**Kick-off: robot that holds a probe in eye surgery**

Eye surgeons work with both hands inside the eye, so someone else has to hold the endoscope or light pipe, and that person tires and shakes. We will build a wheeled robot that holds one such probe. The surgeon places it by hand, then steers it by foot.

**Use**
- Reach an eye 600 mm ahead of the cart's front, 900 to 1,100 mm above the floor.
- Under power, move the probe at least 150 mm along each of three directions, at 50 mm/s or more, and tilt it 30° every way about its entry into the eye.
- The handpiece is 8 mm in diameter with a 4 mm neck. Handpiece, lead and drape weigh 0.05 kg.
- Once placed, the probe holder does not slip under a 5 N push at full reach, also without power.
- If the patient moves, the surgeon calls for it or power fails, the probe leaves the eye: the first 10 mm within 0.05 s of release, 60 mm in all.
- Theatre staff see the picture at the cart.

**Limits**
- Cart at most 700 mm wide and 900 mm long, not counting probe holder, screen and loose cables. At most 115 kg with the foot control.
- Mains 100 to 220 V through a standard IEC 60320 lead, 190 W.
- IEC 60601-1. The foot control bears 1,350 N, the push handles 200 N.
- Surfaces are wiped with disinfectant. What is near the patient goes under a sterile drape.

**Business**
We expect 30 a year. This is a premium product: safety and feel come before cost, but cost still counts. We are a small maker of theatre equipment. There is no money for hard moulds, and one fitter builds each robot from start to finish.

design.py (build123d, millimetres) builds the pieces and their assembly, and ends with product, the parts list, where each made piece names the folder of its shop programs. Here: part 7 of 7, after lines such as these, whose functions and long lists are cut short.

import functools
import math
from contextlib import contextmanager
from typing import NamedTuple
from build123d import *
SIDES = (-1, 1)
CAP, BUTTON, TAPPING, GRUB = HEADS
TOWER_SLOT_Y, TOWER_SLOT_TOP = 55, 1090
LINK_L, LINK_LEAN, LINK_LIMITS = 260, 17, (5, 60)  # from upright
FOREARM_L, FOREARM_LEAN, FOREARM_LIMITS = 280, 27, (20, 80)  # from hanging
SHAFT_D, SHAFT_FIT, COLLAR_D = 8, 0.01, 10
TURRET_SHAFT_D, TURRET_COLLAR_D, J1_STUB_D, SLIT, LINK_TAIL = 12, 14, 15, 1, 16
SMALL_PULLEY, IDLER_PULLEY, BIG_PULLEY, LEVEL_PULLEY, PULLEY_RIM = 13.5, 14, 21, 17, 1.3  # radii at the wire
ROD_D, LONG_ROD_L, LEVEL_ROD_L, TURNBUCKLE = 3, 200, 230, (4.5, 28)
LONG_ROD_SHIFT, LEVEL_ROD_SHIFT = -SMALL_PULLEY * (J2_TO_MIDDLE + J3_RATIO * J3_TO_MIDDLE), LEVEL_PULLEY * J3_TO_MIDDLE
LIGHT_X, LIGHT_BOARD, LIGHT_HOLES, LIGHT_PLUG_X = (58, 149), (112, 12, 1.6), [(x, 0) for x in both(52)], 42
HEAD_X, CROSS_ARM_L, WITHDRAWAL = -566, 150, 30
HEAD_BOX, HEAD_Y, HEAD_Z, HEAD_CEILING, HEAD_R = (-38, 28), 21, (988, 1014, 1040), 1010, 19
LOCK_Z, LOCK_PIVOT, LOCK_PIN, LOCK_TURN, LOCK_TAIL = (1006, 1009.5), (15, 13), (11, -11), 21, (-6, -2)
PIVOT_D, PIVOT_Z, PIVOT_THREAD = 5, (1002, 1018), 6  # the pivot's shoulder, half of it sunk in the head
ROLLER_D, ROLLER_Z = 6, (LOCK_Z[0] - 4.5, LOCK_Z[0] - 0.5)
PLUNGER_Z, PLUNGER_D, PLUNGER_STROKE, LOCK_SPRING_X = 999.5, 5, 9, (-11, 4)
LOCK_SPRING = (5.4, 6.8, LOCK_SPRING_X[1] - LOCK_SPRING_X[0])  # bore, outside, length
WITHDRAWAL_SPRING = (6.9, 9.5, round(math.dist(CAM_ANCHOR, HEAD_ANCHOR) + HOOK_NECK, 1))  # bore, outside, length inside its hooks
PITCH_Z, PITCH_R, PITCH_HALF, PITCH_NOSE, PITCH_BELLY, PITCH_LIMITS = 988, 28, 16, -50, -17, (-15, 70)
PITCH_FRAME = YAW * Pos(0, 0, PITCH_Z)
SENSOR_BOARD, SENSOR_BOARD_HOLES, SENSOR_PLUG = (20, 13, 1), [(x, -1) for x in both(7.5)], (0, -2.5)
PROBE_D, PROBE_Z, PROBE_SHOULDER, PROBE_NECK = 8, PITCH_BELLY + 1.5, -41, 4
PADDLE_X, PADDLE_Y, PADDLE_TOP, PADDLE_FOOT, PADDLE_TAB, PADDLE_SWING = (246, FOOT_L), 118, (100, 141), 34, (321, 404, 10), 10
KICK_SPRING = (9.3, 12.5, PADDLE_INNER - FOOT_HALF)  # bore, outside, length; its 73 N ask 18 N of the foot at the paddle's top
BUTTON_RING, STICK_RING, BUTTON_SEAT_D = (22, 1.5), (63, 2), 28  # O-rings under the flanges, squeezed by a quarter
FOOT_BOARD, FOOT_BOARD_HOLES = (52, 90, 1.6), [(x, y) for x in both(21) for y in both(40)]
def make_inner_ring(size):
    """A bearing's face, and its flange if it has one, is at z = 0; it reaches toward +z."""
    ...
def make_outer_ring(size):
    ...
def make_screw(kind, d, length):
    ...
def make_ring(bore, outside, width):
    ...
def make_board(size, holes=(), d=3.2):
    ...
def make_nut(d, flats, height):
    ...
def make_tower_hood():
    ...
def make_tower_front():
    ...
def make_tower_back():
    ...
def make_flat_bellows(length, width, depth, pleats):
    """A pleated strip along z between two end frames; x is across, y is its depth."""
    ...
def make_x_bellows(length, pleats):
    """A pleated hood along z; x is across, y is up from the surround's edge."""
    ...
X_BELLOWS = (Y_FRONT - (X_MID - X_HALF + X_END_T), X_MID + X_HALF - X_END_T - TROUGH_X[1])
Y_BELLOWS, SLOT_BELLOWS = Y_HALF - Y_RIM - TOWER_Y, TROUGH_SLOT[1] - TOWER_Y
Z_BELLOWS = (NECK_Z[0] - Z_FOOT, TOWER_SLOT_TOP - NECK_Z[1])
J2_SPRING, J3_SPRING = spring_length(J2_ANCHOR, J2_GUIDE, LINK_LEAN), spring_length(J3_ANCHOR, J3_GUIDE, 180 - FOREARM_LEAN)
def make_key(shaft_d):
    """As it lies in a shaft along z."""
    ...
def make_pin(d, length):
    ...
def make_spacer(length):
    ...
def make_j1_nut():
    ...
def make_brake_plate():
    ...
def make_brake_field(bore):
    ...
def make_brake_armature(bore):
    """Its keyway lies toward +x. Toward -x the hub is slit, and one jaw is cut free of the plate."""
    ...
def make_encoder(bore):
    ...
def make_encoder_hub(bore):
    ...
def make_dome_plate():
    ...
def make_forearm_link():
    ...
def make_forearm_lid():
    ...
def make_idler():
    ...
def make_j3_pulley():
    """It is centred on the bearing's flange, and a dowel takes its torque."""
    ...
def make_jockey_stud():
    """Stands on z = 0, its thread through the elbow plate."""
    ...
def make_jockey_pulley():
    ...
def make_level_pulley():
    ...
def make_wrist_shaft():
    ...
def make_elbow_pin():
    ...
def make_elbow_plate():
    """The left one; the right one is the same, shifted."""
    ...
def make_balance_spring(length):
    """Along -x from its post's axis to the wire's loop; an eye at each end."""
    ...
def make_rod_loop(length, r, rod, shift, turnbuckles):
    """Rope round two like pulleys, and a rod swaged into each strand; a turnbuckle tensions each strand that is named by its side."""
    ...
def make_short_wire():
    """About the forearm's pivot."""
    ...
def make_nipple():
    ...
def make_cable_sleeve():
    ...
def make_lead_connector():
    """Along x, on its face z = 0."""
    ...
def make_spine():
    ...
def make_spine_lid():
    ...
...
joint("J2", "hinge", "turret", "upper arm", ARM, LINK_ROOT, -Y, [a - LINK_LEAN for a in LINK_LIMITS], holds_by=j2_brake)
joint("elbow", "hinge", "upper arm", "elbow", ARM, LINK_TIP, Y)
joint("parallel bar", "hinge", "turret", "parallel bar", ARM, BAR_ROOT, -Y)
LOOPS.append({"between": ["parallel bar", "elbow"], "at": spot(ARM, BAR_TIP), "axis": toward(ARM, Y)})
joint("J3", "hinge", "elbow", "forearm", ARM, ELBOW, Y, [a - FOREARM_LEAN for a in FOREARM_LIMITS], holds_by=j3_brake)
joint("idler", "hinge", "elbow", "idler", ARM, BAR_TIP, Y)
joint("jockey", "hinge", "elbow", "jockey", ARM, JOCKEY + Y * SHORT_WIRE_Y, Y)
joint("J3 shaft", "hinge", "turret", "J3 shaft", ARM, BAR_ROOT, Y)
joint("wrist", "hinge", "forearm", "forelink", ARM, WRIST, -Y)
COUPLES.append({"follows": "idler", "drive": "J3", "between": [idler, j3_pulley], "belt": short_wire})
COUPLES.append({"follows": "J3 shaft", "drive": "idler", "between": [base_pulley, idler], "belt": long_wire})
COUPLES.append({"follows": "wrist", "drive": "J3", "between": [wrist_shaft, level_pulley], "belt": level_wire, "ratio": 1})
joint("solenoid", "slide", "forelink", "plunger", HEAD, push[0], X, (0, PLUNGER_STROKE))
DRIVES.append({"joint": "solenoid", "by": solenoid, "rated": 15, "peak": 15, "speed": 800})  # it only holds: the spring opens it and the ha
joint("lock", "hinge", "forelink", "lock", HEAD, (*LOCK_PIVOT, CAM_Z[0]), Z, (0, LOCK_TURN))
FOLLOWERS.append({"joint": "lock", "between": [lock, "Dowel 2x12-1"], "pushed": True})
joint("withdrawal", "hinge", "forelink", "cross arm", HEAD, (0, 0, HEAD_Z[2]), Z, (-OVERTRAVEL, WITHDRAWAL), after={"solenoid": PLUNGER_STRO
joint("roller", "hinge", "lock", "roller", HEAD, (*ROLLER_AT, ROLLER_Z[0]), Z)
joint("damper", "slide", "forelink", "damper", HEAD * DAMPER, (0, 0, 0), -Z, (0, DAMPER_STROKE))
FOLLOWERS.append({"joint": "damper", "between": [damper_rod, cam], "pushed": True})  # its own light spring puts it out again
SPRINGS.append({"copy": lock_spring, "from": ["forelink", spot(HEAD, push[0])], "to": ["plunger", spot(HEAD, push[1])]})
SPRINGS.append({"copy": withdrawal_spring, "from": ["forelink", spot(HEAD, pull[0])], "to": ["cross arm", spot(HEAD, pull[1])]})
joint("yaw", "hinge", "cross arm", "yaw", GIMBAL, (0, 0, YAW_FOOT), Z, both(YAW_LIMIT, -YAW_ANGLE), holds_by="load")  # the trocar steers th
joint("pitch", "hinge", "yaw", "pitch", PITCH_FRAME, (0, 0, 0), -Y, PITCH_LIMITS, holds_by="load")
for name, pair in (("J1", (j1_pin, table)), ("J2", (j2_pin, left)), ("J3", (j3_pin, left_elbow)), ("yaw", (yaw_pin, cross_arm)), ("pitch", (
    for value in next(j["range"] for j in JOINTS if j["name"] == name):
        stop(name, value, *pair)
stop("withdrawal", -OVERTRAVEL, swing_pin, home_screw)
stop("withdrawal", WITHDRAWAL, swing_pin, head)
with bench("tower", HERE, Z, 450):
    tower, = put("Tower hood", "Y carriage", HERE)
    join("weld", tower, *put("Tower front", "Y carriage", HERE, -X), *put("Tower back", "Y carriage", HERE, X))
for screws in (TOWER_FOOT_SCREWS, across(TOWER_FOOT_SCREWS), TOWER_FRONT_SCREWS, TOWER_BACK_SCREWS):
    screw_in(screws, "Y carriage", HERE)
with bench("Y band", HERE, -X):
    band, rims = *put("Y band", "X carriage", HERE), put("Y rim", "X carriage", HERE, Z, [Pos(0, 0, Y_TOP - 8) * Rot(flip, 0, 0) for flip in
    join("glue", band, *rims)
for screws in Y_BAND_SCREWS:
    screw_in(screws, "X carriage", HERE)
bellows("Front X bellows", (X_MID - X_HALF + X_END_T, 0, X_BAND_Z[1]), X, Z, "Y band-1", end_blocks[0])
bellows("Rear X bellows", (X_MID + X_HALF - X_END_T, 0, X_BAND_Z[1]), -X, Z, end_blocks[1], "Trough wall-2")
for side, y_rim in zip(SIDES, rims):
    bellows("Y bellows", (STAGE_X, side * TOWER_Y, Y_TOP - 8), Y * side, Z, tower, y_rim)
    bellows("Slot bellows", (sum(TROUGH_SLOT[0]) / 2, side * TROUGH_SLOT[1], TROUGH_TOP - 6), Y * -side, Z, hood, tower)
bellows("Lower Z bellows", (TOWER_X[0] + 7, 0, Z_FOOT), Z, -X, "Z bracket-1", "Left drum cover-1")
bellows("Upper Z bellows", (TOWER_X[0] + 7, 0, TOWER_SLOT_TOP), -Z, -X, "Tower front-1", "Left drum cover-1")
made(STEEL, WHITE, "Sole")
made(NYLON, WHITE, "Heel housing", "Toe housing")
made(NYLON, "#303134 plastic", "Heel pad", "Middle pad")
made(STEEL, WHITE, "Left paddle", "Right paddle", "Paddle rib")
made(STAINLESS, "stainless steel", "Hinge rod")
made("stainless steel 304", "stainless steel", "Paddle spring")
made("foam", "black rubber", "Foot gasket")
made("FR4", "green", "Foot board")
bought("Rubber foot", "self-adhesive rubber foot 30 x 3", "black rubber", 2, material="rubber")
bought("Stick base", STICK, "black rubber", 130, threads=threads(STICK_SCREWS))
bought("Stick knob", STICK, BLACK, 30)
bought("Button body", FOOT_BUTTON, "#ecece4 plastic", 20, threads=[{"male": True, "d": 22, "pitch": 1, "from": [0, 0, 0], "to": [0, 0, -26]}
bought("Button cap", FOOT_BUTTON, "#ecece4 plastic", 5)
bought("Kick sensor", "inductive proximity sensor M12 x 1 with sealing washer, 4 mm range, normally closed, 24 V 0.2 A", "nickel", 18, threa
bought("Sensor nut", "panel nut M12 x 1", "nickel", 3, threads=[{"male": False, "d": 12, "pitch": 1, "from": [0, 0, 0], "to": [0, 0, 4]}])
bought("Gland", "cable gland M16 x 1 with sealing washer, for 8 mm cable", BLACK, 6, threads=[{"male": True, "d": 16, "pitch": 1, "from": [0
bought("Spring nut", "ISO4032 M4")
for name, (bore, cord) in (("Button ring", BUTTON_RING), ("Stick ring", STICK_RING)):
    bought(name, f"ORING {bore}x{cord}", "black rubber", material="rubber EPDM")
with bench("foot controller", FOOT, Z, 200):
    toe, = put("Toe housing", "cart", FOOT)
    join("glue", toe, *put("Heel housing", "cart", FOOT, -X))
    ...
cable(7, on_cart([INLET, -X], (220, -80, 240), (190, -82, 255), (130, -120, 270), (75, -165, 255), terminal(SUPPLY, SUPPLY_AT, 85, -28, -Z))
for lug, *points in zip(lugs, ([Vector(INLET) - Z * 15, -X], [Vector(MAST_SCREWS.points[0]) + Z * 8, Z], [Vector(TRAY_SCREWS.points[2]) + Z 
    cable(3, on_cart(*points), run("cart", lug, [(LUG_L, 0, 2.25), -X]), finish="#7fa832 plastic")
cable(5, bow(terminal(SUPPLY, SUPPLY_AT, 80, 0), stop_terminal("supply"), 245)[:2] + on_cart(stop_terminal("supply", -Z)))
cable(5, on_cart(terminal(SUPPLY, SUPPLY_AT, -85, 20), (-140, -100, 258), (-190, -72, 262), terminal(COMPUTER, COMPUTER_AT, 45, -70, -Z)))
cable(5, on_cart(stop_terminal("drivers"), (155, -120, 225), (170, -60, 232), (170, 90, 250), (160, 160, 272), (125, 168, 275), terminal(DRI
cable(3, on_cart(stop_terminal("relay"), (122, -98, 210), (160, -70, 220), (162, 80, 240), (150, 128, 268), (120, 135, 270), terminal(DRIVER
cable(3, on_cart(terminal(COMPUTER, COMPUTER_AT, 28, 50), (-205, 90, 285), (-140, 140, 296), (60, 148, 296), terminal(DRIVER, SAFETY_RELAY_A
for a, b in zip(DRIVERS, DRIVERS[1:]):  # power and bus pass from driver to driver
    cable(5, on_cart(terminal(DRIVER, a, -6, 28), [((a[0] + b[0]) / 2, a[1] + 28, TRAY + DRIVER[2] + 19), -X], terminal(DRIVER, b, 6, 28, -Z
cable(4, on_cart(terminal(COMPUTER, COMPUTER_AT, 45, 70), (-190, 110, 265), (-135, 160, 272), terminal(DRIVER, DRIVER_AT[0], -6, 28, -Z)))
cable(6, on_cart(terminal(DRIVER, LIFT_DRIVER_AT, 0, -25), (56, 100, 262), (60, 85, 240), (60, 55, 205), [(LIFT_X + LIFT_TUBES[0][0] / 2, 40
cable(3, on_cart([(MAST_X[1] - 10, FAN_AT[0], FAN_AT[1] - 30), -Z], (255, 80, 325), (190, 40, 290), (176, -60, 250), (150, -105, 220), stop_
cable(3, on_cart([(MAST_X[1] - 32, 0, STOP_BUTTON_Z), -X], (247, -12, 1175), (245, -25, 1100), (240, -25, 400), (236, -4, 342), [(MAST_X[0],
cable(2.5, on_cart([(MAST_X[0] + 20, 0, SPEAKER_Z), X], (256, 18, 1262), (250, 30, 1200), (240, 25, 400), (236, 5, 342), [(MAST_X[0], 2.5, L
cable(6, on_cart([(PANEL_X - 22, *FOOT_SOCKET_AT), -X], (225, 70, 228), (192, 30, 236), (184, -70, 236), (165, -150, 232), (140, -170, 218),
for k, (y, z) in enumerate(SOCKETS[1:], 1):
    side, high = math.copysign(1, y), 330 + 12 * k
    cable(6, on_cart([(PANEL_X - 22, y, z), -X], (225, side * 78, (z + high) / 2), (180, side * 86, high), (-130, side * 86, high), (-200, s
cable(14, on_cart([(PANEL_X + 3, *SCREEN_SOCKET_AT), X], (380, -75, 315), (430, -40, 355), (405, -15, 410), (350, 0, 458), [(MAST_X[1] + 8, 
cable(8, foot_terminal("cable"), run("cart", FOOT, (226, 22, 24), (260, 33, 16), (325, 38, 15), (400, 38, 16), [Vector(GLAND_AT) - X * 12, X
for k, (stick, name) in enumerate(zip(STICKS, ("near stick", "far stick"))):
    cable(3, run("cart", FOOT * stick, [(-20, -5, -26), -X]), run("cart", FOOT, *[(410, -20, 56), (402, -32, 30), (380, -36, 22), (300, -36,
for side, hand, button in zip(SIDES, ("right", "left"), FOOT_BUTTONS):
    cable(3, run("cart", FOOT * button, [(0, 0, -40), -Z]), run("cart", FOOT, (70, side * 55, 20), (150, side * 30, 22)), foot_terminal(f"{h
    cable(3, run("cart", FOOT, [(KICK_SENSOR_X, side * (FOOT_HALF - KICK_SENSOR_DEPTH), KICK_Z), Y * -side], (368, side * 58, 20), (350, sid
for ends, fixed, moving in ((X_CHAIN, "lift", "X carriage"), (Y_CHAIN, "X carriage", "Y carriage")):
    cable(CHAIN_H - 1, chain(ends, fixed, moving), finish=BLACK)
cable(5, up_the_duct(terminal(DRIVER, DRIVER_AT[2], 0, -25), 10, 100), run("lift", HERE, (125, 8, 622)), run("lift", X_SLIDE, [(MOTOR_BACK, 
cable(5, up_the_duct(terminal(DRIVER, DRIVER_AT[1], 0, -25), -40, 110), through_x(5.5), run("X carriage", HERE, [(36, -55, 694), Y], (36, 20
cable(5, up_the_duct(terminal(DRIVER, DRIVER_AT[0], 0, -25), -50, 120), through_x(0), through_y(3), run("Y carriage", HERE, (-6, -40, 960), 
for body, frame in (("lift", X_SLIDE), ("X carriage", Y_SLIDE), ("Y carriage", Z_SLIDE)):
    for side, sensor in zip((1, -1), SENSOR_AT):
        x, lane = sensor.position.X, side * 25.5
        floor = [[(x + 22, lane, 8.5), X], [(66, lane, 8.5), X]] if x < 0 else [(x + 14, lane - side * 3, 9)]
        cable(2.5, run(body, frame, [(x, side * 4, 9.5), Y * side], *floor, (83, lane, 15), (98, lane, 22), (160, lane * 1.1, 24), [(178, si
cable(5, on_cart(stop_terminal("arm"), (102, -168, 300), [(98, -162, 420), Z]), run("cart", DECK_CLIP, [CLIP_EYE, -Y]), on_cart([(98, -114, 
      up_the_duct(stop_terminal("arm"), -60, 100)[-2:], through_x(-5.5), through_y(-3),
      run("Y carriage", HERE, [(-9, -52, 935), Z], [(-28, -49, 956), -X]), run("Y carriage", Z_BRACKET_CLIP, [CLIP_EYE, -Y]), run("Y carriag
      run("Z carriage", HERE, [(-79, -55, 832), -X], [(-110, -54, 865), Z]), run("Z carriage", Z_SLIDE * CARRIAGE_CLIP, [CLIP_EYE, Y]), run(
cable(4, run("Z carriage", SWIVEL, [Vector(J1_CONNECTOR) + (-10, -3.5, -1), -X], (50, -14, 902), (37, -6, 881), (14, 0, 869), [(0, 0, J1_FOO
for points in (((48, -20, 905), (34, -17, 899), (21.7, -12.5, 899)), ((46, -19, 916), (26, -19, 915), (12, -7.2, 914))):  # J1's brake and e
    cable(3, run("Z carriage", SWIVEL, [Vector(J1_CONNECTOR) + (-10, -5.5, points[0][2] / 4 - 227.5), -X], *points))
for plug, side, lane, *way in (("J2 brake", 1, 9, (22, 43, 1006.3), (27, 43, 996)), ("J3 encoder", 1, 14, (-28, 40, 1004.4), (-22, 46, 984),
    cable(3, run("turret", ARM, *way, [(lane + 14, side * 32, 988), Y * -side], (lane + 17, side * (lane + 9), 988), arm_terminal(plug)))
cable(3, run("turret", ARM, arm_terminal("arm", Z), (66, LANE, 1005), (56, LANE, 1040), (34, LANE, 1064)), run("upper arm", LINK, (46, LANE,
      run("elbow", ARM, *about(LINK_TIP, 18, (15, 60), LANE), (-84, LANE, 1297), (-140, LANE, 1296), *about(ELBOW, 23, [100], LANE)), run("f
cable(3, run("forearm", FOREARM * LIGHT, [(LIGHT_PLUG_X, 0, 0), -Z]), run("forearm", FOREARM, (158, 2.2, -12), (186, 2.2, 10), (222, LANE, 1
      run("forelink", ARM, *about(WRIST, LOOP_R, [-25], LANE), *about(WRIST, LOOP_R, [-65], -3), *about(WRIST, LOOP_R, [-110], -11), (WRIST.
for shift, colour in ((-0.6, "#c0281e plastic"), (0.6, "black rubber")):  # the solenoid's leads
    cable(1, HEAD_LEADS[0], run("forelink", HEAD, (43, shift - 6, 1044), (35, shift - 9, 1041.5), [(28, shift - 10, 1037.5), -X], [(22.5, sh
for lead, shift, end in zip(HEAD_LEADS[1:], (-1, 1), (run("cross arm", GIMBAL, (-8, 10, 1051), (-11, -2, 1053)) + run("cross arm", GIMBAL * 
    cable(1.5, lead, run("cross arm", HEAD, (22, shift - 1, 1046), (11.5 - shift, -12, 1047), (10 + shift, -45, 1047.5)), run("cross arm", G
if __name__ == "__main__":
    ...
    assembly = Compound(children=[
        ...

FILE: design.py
        *copies("Brake armature", make_brake_armature(TURRET_SHAFT_D)),  # Brake armature
        *copies("Cap screw M3x6", make_screw(CAP, 3, 6)),  # Cap screw M3x6
        *copies("Encoder", make_encoder(SHAFT_D)),  # Encoder
        *copies("Encoder hub", make_encoder_hub(SHAFT_D)),  # Encoder hub
        *copies("Set screw M3x3", make_screw(GRUB, 3, 3)),  # Set screw M3x3
        *copies("Button screw M2.5x5", make_screw(BUTTON, 2.5, 5)),  # Button screw M2.5x5
        *copies("Dome plate", make_dome_plate()),  # Dome plate
        *copies("Button screw M3x10", make_screw(BUTTON, 3, 10)),  # Button screw M3x10
        AT["J1 nut"][0] * make_j1_nut(),  # J1 nut-1
        AT["Brake plate"][0] * make_brake_plate(),  # Brake plate-1
        AT["J1 encoder"][0] * make_encoder(J1_STUB_D),  # J1 encoder-1
        AT["J1 encoder hub"][0] * make_encoder_hub(J1_STUB_D),  # J1 encoder hub-1
        AT["Key 5"][0] * make_key(J1_STUB_D),  # Key 5-1
        AT["J1 brake field"][0] * make_brake_field(J1_STUB_D),  # J1 brake field-1
        AT["J1 brake armature"][0] * make_brake_armature(J1_STUB_D),  # J1 brake armature-1
        *copies("Elbow plate", make_elbow_plate()),  # Elbow plate
        *copies("Elbow pin", make_elbow_pin()),  # Elbow pin
        *copies("Button screw M5x10", make_screw(BUTTON, 5, 10)),  # Button screw M5x10
        AT["Level pulley"][0] * make_level_pulley(),  # Level pulley-1
        *copies("Nipple 2", make_nipple()),  # Nipple 2
        *copies("Dowel 4x10", make_pin(4, 10)),  # Dowel 4x10
        *copies("Cap screw M2.5x10", make_screw(CAP, 2.5, 10)),  # Cap screw M2.5x10
        AT["Spacer 3"][0] * make_spacer(3),  # Spacer 3-1
        AT["Idler"][0] * make_idler(),  # Idler-1
        AT["Forearm link"][0] * make_forearm_link(),  # Forearm link-1
        AT["Forearm lid"][0] * make_forearm_lid(),  # Forearm lid-1
        AT["Dowel 6x30"][0] * make_pin(6, 30),  # Dowel 6x30-1
        AT["J3 pulley"][0] * make_j3_pulley(),  # J3 pulley-1
        AT["J3 spring"][0] * make_balance_spring(J3_SPRING),  # J3 spring-1
        *copies("Spacer 9.5", make_spacer(9.5)),  # Spacer 9.5
        AT["Spacer 7.5"][0] * make_spacer(7.5),  # Spacer 7.5-1
        AT["Long wire"][0] * make_rod_loop(LINK_L, SMALL_PULLEY, LONG_ROD_L, LONG_ROD_SHIFT, [1]),  # Long wire-1
        AT["Short wire"][0] * make_short_wire(),  # Short wire-1
        AT["Jockey stud"][0] * make_jockey_stud(),  # Jockey stud-1
        AT["Jockey pulley"][0] * make_jockey_pulley(),  # Jockey pulley-1
        AT["Spine"][0] * make_spine(),  # Spine-1
        AT["Spine lid"][0] * make_spine_lid(),  # Spine lid-1
        AT["Wrist shaft"][0] * make_wrist_shaft(),  # Wrist shaft-1
        AT["Level wire"][0] * make_rod_loop(FOREARM_L, LEVEL_PULLEY, LEVEL_ROD_L, LEVEL_ROD_SHIFT, SIDES),  # Level wire-1
        AT["Head"][0] * make_head(),  # Head-1
        *copies("Hook pin", make_hook_pin(14)),  # Hook pin
        AT["Damper"][0] * make_damper(),  # Damper-1
        AT["Damper rod"][0] * make_damper_rod(),  # Damper rod-1
        AT["Cam"][0] * make_cam(),  # Cam-1
        AT["Swing shaft"][0] * make_swing_shaft(),  # Swing shaft-1
        AT["Cross pin 14"][0] * make_cross_pin(14),  # Cross pin 14-1
        AT["Cross pin 20"][0] * make_cross_pin(20),  # Cross pin 20-1
        *copies("Shim", make_ring(SHAFT_D + 0.05, COLLAR_D, 0.5)),  # Shim
        AT["Lock shim"][0] * make_ring(PIVOT_D + 0.05, 8, HEAD_CEILING - LOCK_Z[1]),  # Lock shim-1
        AT["Lock"][0] * make_lock(),  # Lock-1
        AT["Release tab"][0] * make_release_tab(),  # Release tab-1
        AT["Roller stud"][0] * make_roller_stud(),  # Roller stud-1
        AT["Roller"][0] * make_ring(3.04, ROLLER_D, ROLLER_Z[1] - ROLLER_Z[0]),  # Roller-1
        AT["Lock pivot"][0] * make_lock_pivot(),  # Lock pivot-1
        AT["Solenoid"][0] * make_solenoid(),  # Solenoid-1
        AT["Plunger"][0] * make_plunger(),  # Plunger-1
        AT["Lock spring"][0] * make_ring(*LOCK_SPRING),  # Lock spring-1
        AT["Plunger clip"][0] * make_clip(3.2, 7, 0.6),  # Plunger clip-1
        AT["Dowel 2x12"][0] * make_pin(2, 12),  # Dowel 2x12-1
        *copies("Cap screw M2x5", make_screw(CAP, 2, 5)),  # Cap screw M2x5
        AT["Withdrawal spring"][0] * make_ring(*WITHDRAWAL_SPRING),  # Withdrawal spring-1
        AT["Head lid"][0] * make_head_lid(),  # Head lid-1
        *copies("Button screw M2.5x8", make_screw(BUTTON, 2.5, 8)),  # Button screw M2.5x8
        *copies("Button screw M2.5x4", make_screw(BUTTON, 2.5, 4)),  # Button screw M2.5x4
        AT["Cross arm"][0] * make_cross_arm(),  # Cross arm-1
        AT["Dowel 4x12"][0] * make_pin(4, 12),  # Dowel 4x12-1
        AT["Gimbal neck"][0] * make_gimbal_neck(),  # Gimbal neck-1
        AT["Neck tab"][0] * make_neck_tab(),  # Neck tab-1
        AT["Yaw shaft"][0] * make_yaw_shaft(),  # Yaw shaft-1
        AT["Dowel 4x16"][0] * make_pin(4, 16),  # Dowel 4x16-1
        AT["Cable sleeve"][0] * make_cable_sleeve(),  # Cable sleeve-1
        *copies("Bearing F683 inner ring", make_inner_ring("F683")),  # Bearing F683 inner ring
        *copies("Bearing F683 outer ring", make_outer_ring("F683")),  # Bearing F683 outer ring
        AT["Pitch pin"][0] * make_pin(3, 26),  # Pitch pin-1
        AT["Pitch shim"][0] * make_ring(3.05, 4.2, 1),  # Pitch shim-1
        AT["Pitch magnet"][0] * make_magnet(3.04, 4.2, 8),  # Pitch magnet-1
        *copies("Angle board", make_board(SENSOR_BOARD, SENSOR_BOARD_HOLES, 2.2)),  # Angle board
        AT["Left pitch half"][0] * make_pitch_half(-1),  # Left pitch half-1
        *copies("Balance weight", make_balance_weight()),  # Balance weight
        AT["Right pitch half"][0] * make_pitch_half(1),  # Right pitch half-1
        *copies("Tapping screw 2.2x9.5", make_screw(TAPPING, 2.2, 9.5)),  # Tapping screw 2.2x9.5
        AT["Probe clip"][0] * make_probe_clip(),  # Probe clip-1
        AT["Yaw clip"][0] * make_clip(6, 12, 0.7),  # Yaw clip-1
        AT["Yaw magnet"][0] * make_magnet(SHAFT_D + 0.04, COLLAR_D, 11.5),  # Yaw magnet-1
        AT["Yaw lid"][0] * make_yaw_lid(),  # Yaw lid-1
        *copies("Button screw M2.5x6", make_screw(BUTTON, 2.5, 6)),  # Button screw M2.5x6
        AT["Set screw M3x8"][0] * make_screw(GRUB, 3, 8),  # Set screw M3x8-1
        AT["Thumb pad"][0] * make_thumb_pad(),  # Thumb pad-1
        *copies("Cap screw M2.5x8", make_screw(CAP, 2.5, 8)),  # Cap screw M2.5x8
        *copies("Lead connector", make_lead_connector()),  # Lead connector
        AT["Bar cover"][0] * make_bar_cover(),  # Bar cover-1
        AT["Link cover"][0] * make_link_cover(),  # Link cover-1
        AT["Forearm cover"][0] * make_forearm_cover(),  # Forearm cover-1
        AT["Light lens"][0] * make_light_lens(),  # Light lens-1
        AT["Light board"][0] * make_board(LIGHT_BOARD, LIGHT_HOLES, 2.4),  # Light board-1
        *copies("Tapping screw 2.2x6.5", make_screw(TAPPING, 2.2, 6.5)),  # Tapping screw 2.2x6.5
        AT["Forearm back"][0] * make_forearm_back(),  # Forearm back-1
        AT["Left forelink cover"][0] * make_forelink_cover(-1),  # Left forelink cover-1
        AT["Left elbow cover"][0] * make_elbow_cover(-1),  # Left elbow cover-1
        AT["Left drum cover"][0] * make_drum_cover(-1),  # Left drum cover-1
        AT["Left dome cover"][0] * make_dome_cover(-1),  # Left dome cover-1
        AT["Right forelink cover"][0] * make_forelink_cover(1),  # Right forelink cover-1
        AT["Right elbow cover"][0] * make_elbow_cover(1),  # Right elbow cover-1
        AT["Right drum cover"][0] * make_drum_cover(1),  # Right drum cover-1
        AT["Right dome cover"][0] * make_dome_cover(1),  # Right dome cover-1
        AT["Lead hook"][0] * make_lead_hook(),  # Lead hook-1
        AT["Tower hood"][0] * make_tower_hood(),  # Tower hood-1
        AT["Tower front"][0] * make_tower_front(),  # Tower front-1
        AT["Tower back"][0] * make_tower_back(),  # Tower back-1
        AT["Front X bellows"][0] * make_x_bellows(X_BELLOWS[0], 8),  # Front X bellows-1
        AT["Rear X bellows"][0] * make_x_bellows(X_BELLOWS[1], 8),  # Rear X bellows-1
        *copies("Y bellows", make_flat_bellows(Y_BELLOWS, 100, 12, 14)),  # Y bellows
        *copies("Slot bellows", make_flat_bellows(SLOT_BELLOWS, 44, 10, 14)),  # Slot bellows
        AT["Lower Z bellows"][0] * make_flat_bellows(Z_BELLOWS[0], 2 * TOWER_SLOT_Y - 2, 12, 13),  # Lower Z bellows-1
        AT["Upper Z bellows"][0] * make_flat_bellows(Z_BELLOWS[1], 2 * TOWER_SLOT_Y - 2, 12, 13),  # Upper Z bellows-1
        AT["Toe housing"][0] * make_toe_housing(),  # Toe housing-1
        AT["Heel housing"][0] * make_heel_housing(),  # Heel housing-1
        AT["Foot board"][0] * make_board(FOOT_BOARD, FOOT_BOARD_HOLES),  # Foot board-1
        *copies("Stick ring", make_o_ring(*STICK_RING)),  # Stick ring
        *copies("Stick base", make_stick_base()),  # Stick base
        *copies("Stick knob", make_stick_knob()),  # Stick knob
        *copies("Button ring", make_o_ring(*BUTTON_RING)),  # Button ring
        AT["Heel pad"][0] * make_heel_pad(),  # Heel pad-1
        AT["Middle pad"][0] * make_middle_pad(),  # Middle pad-1
        AT["Gland"][0] * make_gland(),  # Gland-1
        *copies("Button body", make_button_body()),  # Button body
        *copies("Button cap", make_button_cap()),  # Button cap
        *copies("Kick sensor", make_kick_sensor()),  # Kick sensor
        *copies("Sensor nut", make_nut(12, 17, 4)),  # Sensor nut
        *copies("Hinge rod", make_hinge_rod()),  # Hinge rod
        *copies("Paddle spring", make_ring(*KICK_SPRING)),  # Paddle spring
        AT["Right paddle"][0] * make_paddle(-1),  # Right paddle-1
        *copies("Spring nut", make_nut(4, 7, 3.2)),  # Spring nut
        AT["Left paddle"][0] * make_paddle(1),  # Left paddle-1
        *copies("Paddle rib", make_paddle_rib()),  # Paddle rib
        AT["Sole"][0] * make_sole(),  # Sole-1
        AT["Foot gasket"][0] * make_foot_gasket(),  # Foot gasket-1
        *copies("Rubber foot", make_rubber_foot()),  # Rubber foot
    ])

    product = {
        "name": "OQrimo eye-surgery assist robot",
        "yearly": 30,

        "pieces": PIECES,
        "bodies": {body: [copy for copy in BODY if BODY[copy] == body] for body in dict.fromkeys(BODY.values())},
        "joins": JOINS,
        "joints": JOINTS,
        "stops": STOPS,
        "loops": LOOPS,
        "couples": COUPLES,
        "followers": FOLLOWERS,
        "springs": SPRINGS,
        "slings": SLINGS,
        "drives": DRIVES,
        "tools": [{"on": "Probe clip-1", "at": spot(PITCH_FRAME, (PITCH_NOSE, 0, PROBE_Z)), "payload_kg": 0.05}],
        "beside": ["Sole-1"],
        # Mains, 100-220 V, 1.9 A: inlet (filter, fuses, switch) to the supply; earth from the inlet to the stud, and on to the tray and the mast's foot.
        # 24 V, 8.3 A from the supply: computer 1.7 A, screen 0.7 A, and the stop board 4.3 A; the drives rest while the brakes are freed.
        # 24 V drives, capped by the computer at 3.8 A together, behind the stop board's fuse and the safety relay, which reads both contacts of the stop button, finds a
        #   welded contact, and stays off until the computer resets it: three stepper drivers (2 A a phase each; motor, encoder, two
        #   limit sensors and on Z the brake, by one 5 mm cable each) and the lift driver (3 A, run only while the stage rests; motor
        #   and Hall sensors by a 6 mm cable). The computer's bus passes through all four, and on to the arm and the foot controller.
        # 24 V arm, 0.1 A, from the stop board by the 5 mm trunk: the arm board switches the light board (0.04 A), and makes 5 V for
        #   three encoders and 3.3 V for the two angle boards.
        # Brakes, 3 x 0.5 A: they hold without current. Their plus has its own core in the trunk, behind both of the stop board's relays;
        #   the second one's coil runs through a foot button. So letting go, a kick or the stop button puts them on by wire alone.
        #   The arm board switches each one's minus, and reads their plus back to find a shorted transistor or a welded contact.
        # Solenoid, 0.1 A: its plus comes from the stop board's first relay, whose coil runs through the safety relay and both kick sensors,
        #   so a kick, the stop button or loss of power drops it by wire alone. The arm board cuts its minus too, on those and when
        #   angle boards or encoders show a move that the stage did not make.
        # Fan, 0.06 A: stop board. Speaker, video and screen sockets: computer.
        # Foot controller, 24 V, 0.1 A, from the stop board by its 8 mm cable: its board reads two sticks and two buttons onto the bus.
        "cables": CABLES,
        "order": ORDER[0],
        "show": [
            {"light": True, "move": {"lift": 110, "left button": 2}, "seconds": 1},
            {"move": {"J1": -35, "J2": 30, "J3": 28, "yaw": 25, "pitch": 45}, "seconds": 1.5},
            {"move": {"left button": 0, "near stick.tilt": 8, "X": -45, "Z": -35, "pitch": 65}, "seconds": 1},
            {"move": {"near stick.tilt": 0, "near stick.lean": 8, "Y": 60, "yaw": 55}, "seconds": 1},
            {"move": {"near stick.lean": 0, "far stick.tilt": -8, "X": 55, "Y": -50, "Z": 65, "yaw": 0, "pitch": 30}, "seconds": 1.2},
            {"move": {"right paddle": PADDLE_SWING, "solenoid": PLUNGER_STROKE}, "seconds": 0.2},
            {"move": {"withdrawal": WITHDRAWAL}, "seconds": 0.3},
        ],
        "spec": {
            "grams": 95000,
            "volts": 220,
            "watts": 190,
            "loads": [
                {"on": "Heel pad-1", "newtons": 1350},  # IEC 60601-1 for a foot control
                {"on": "Handle-1", "newtons": 200, "way": [-1, 0, 0]},
            ],
        },
    }
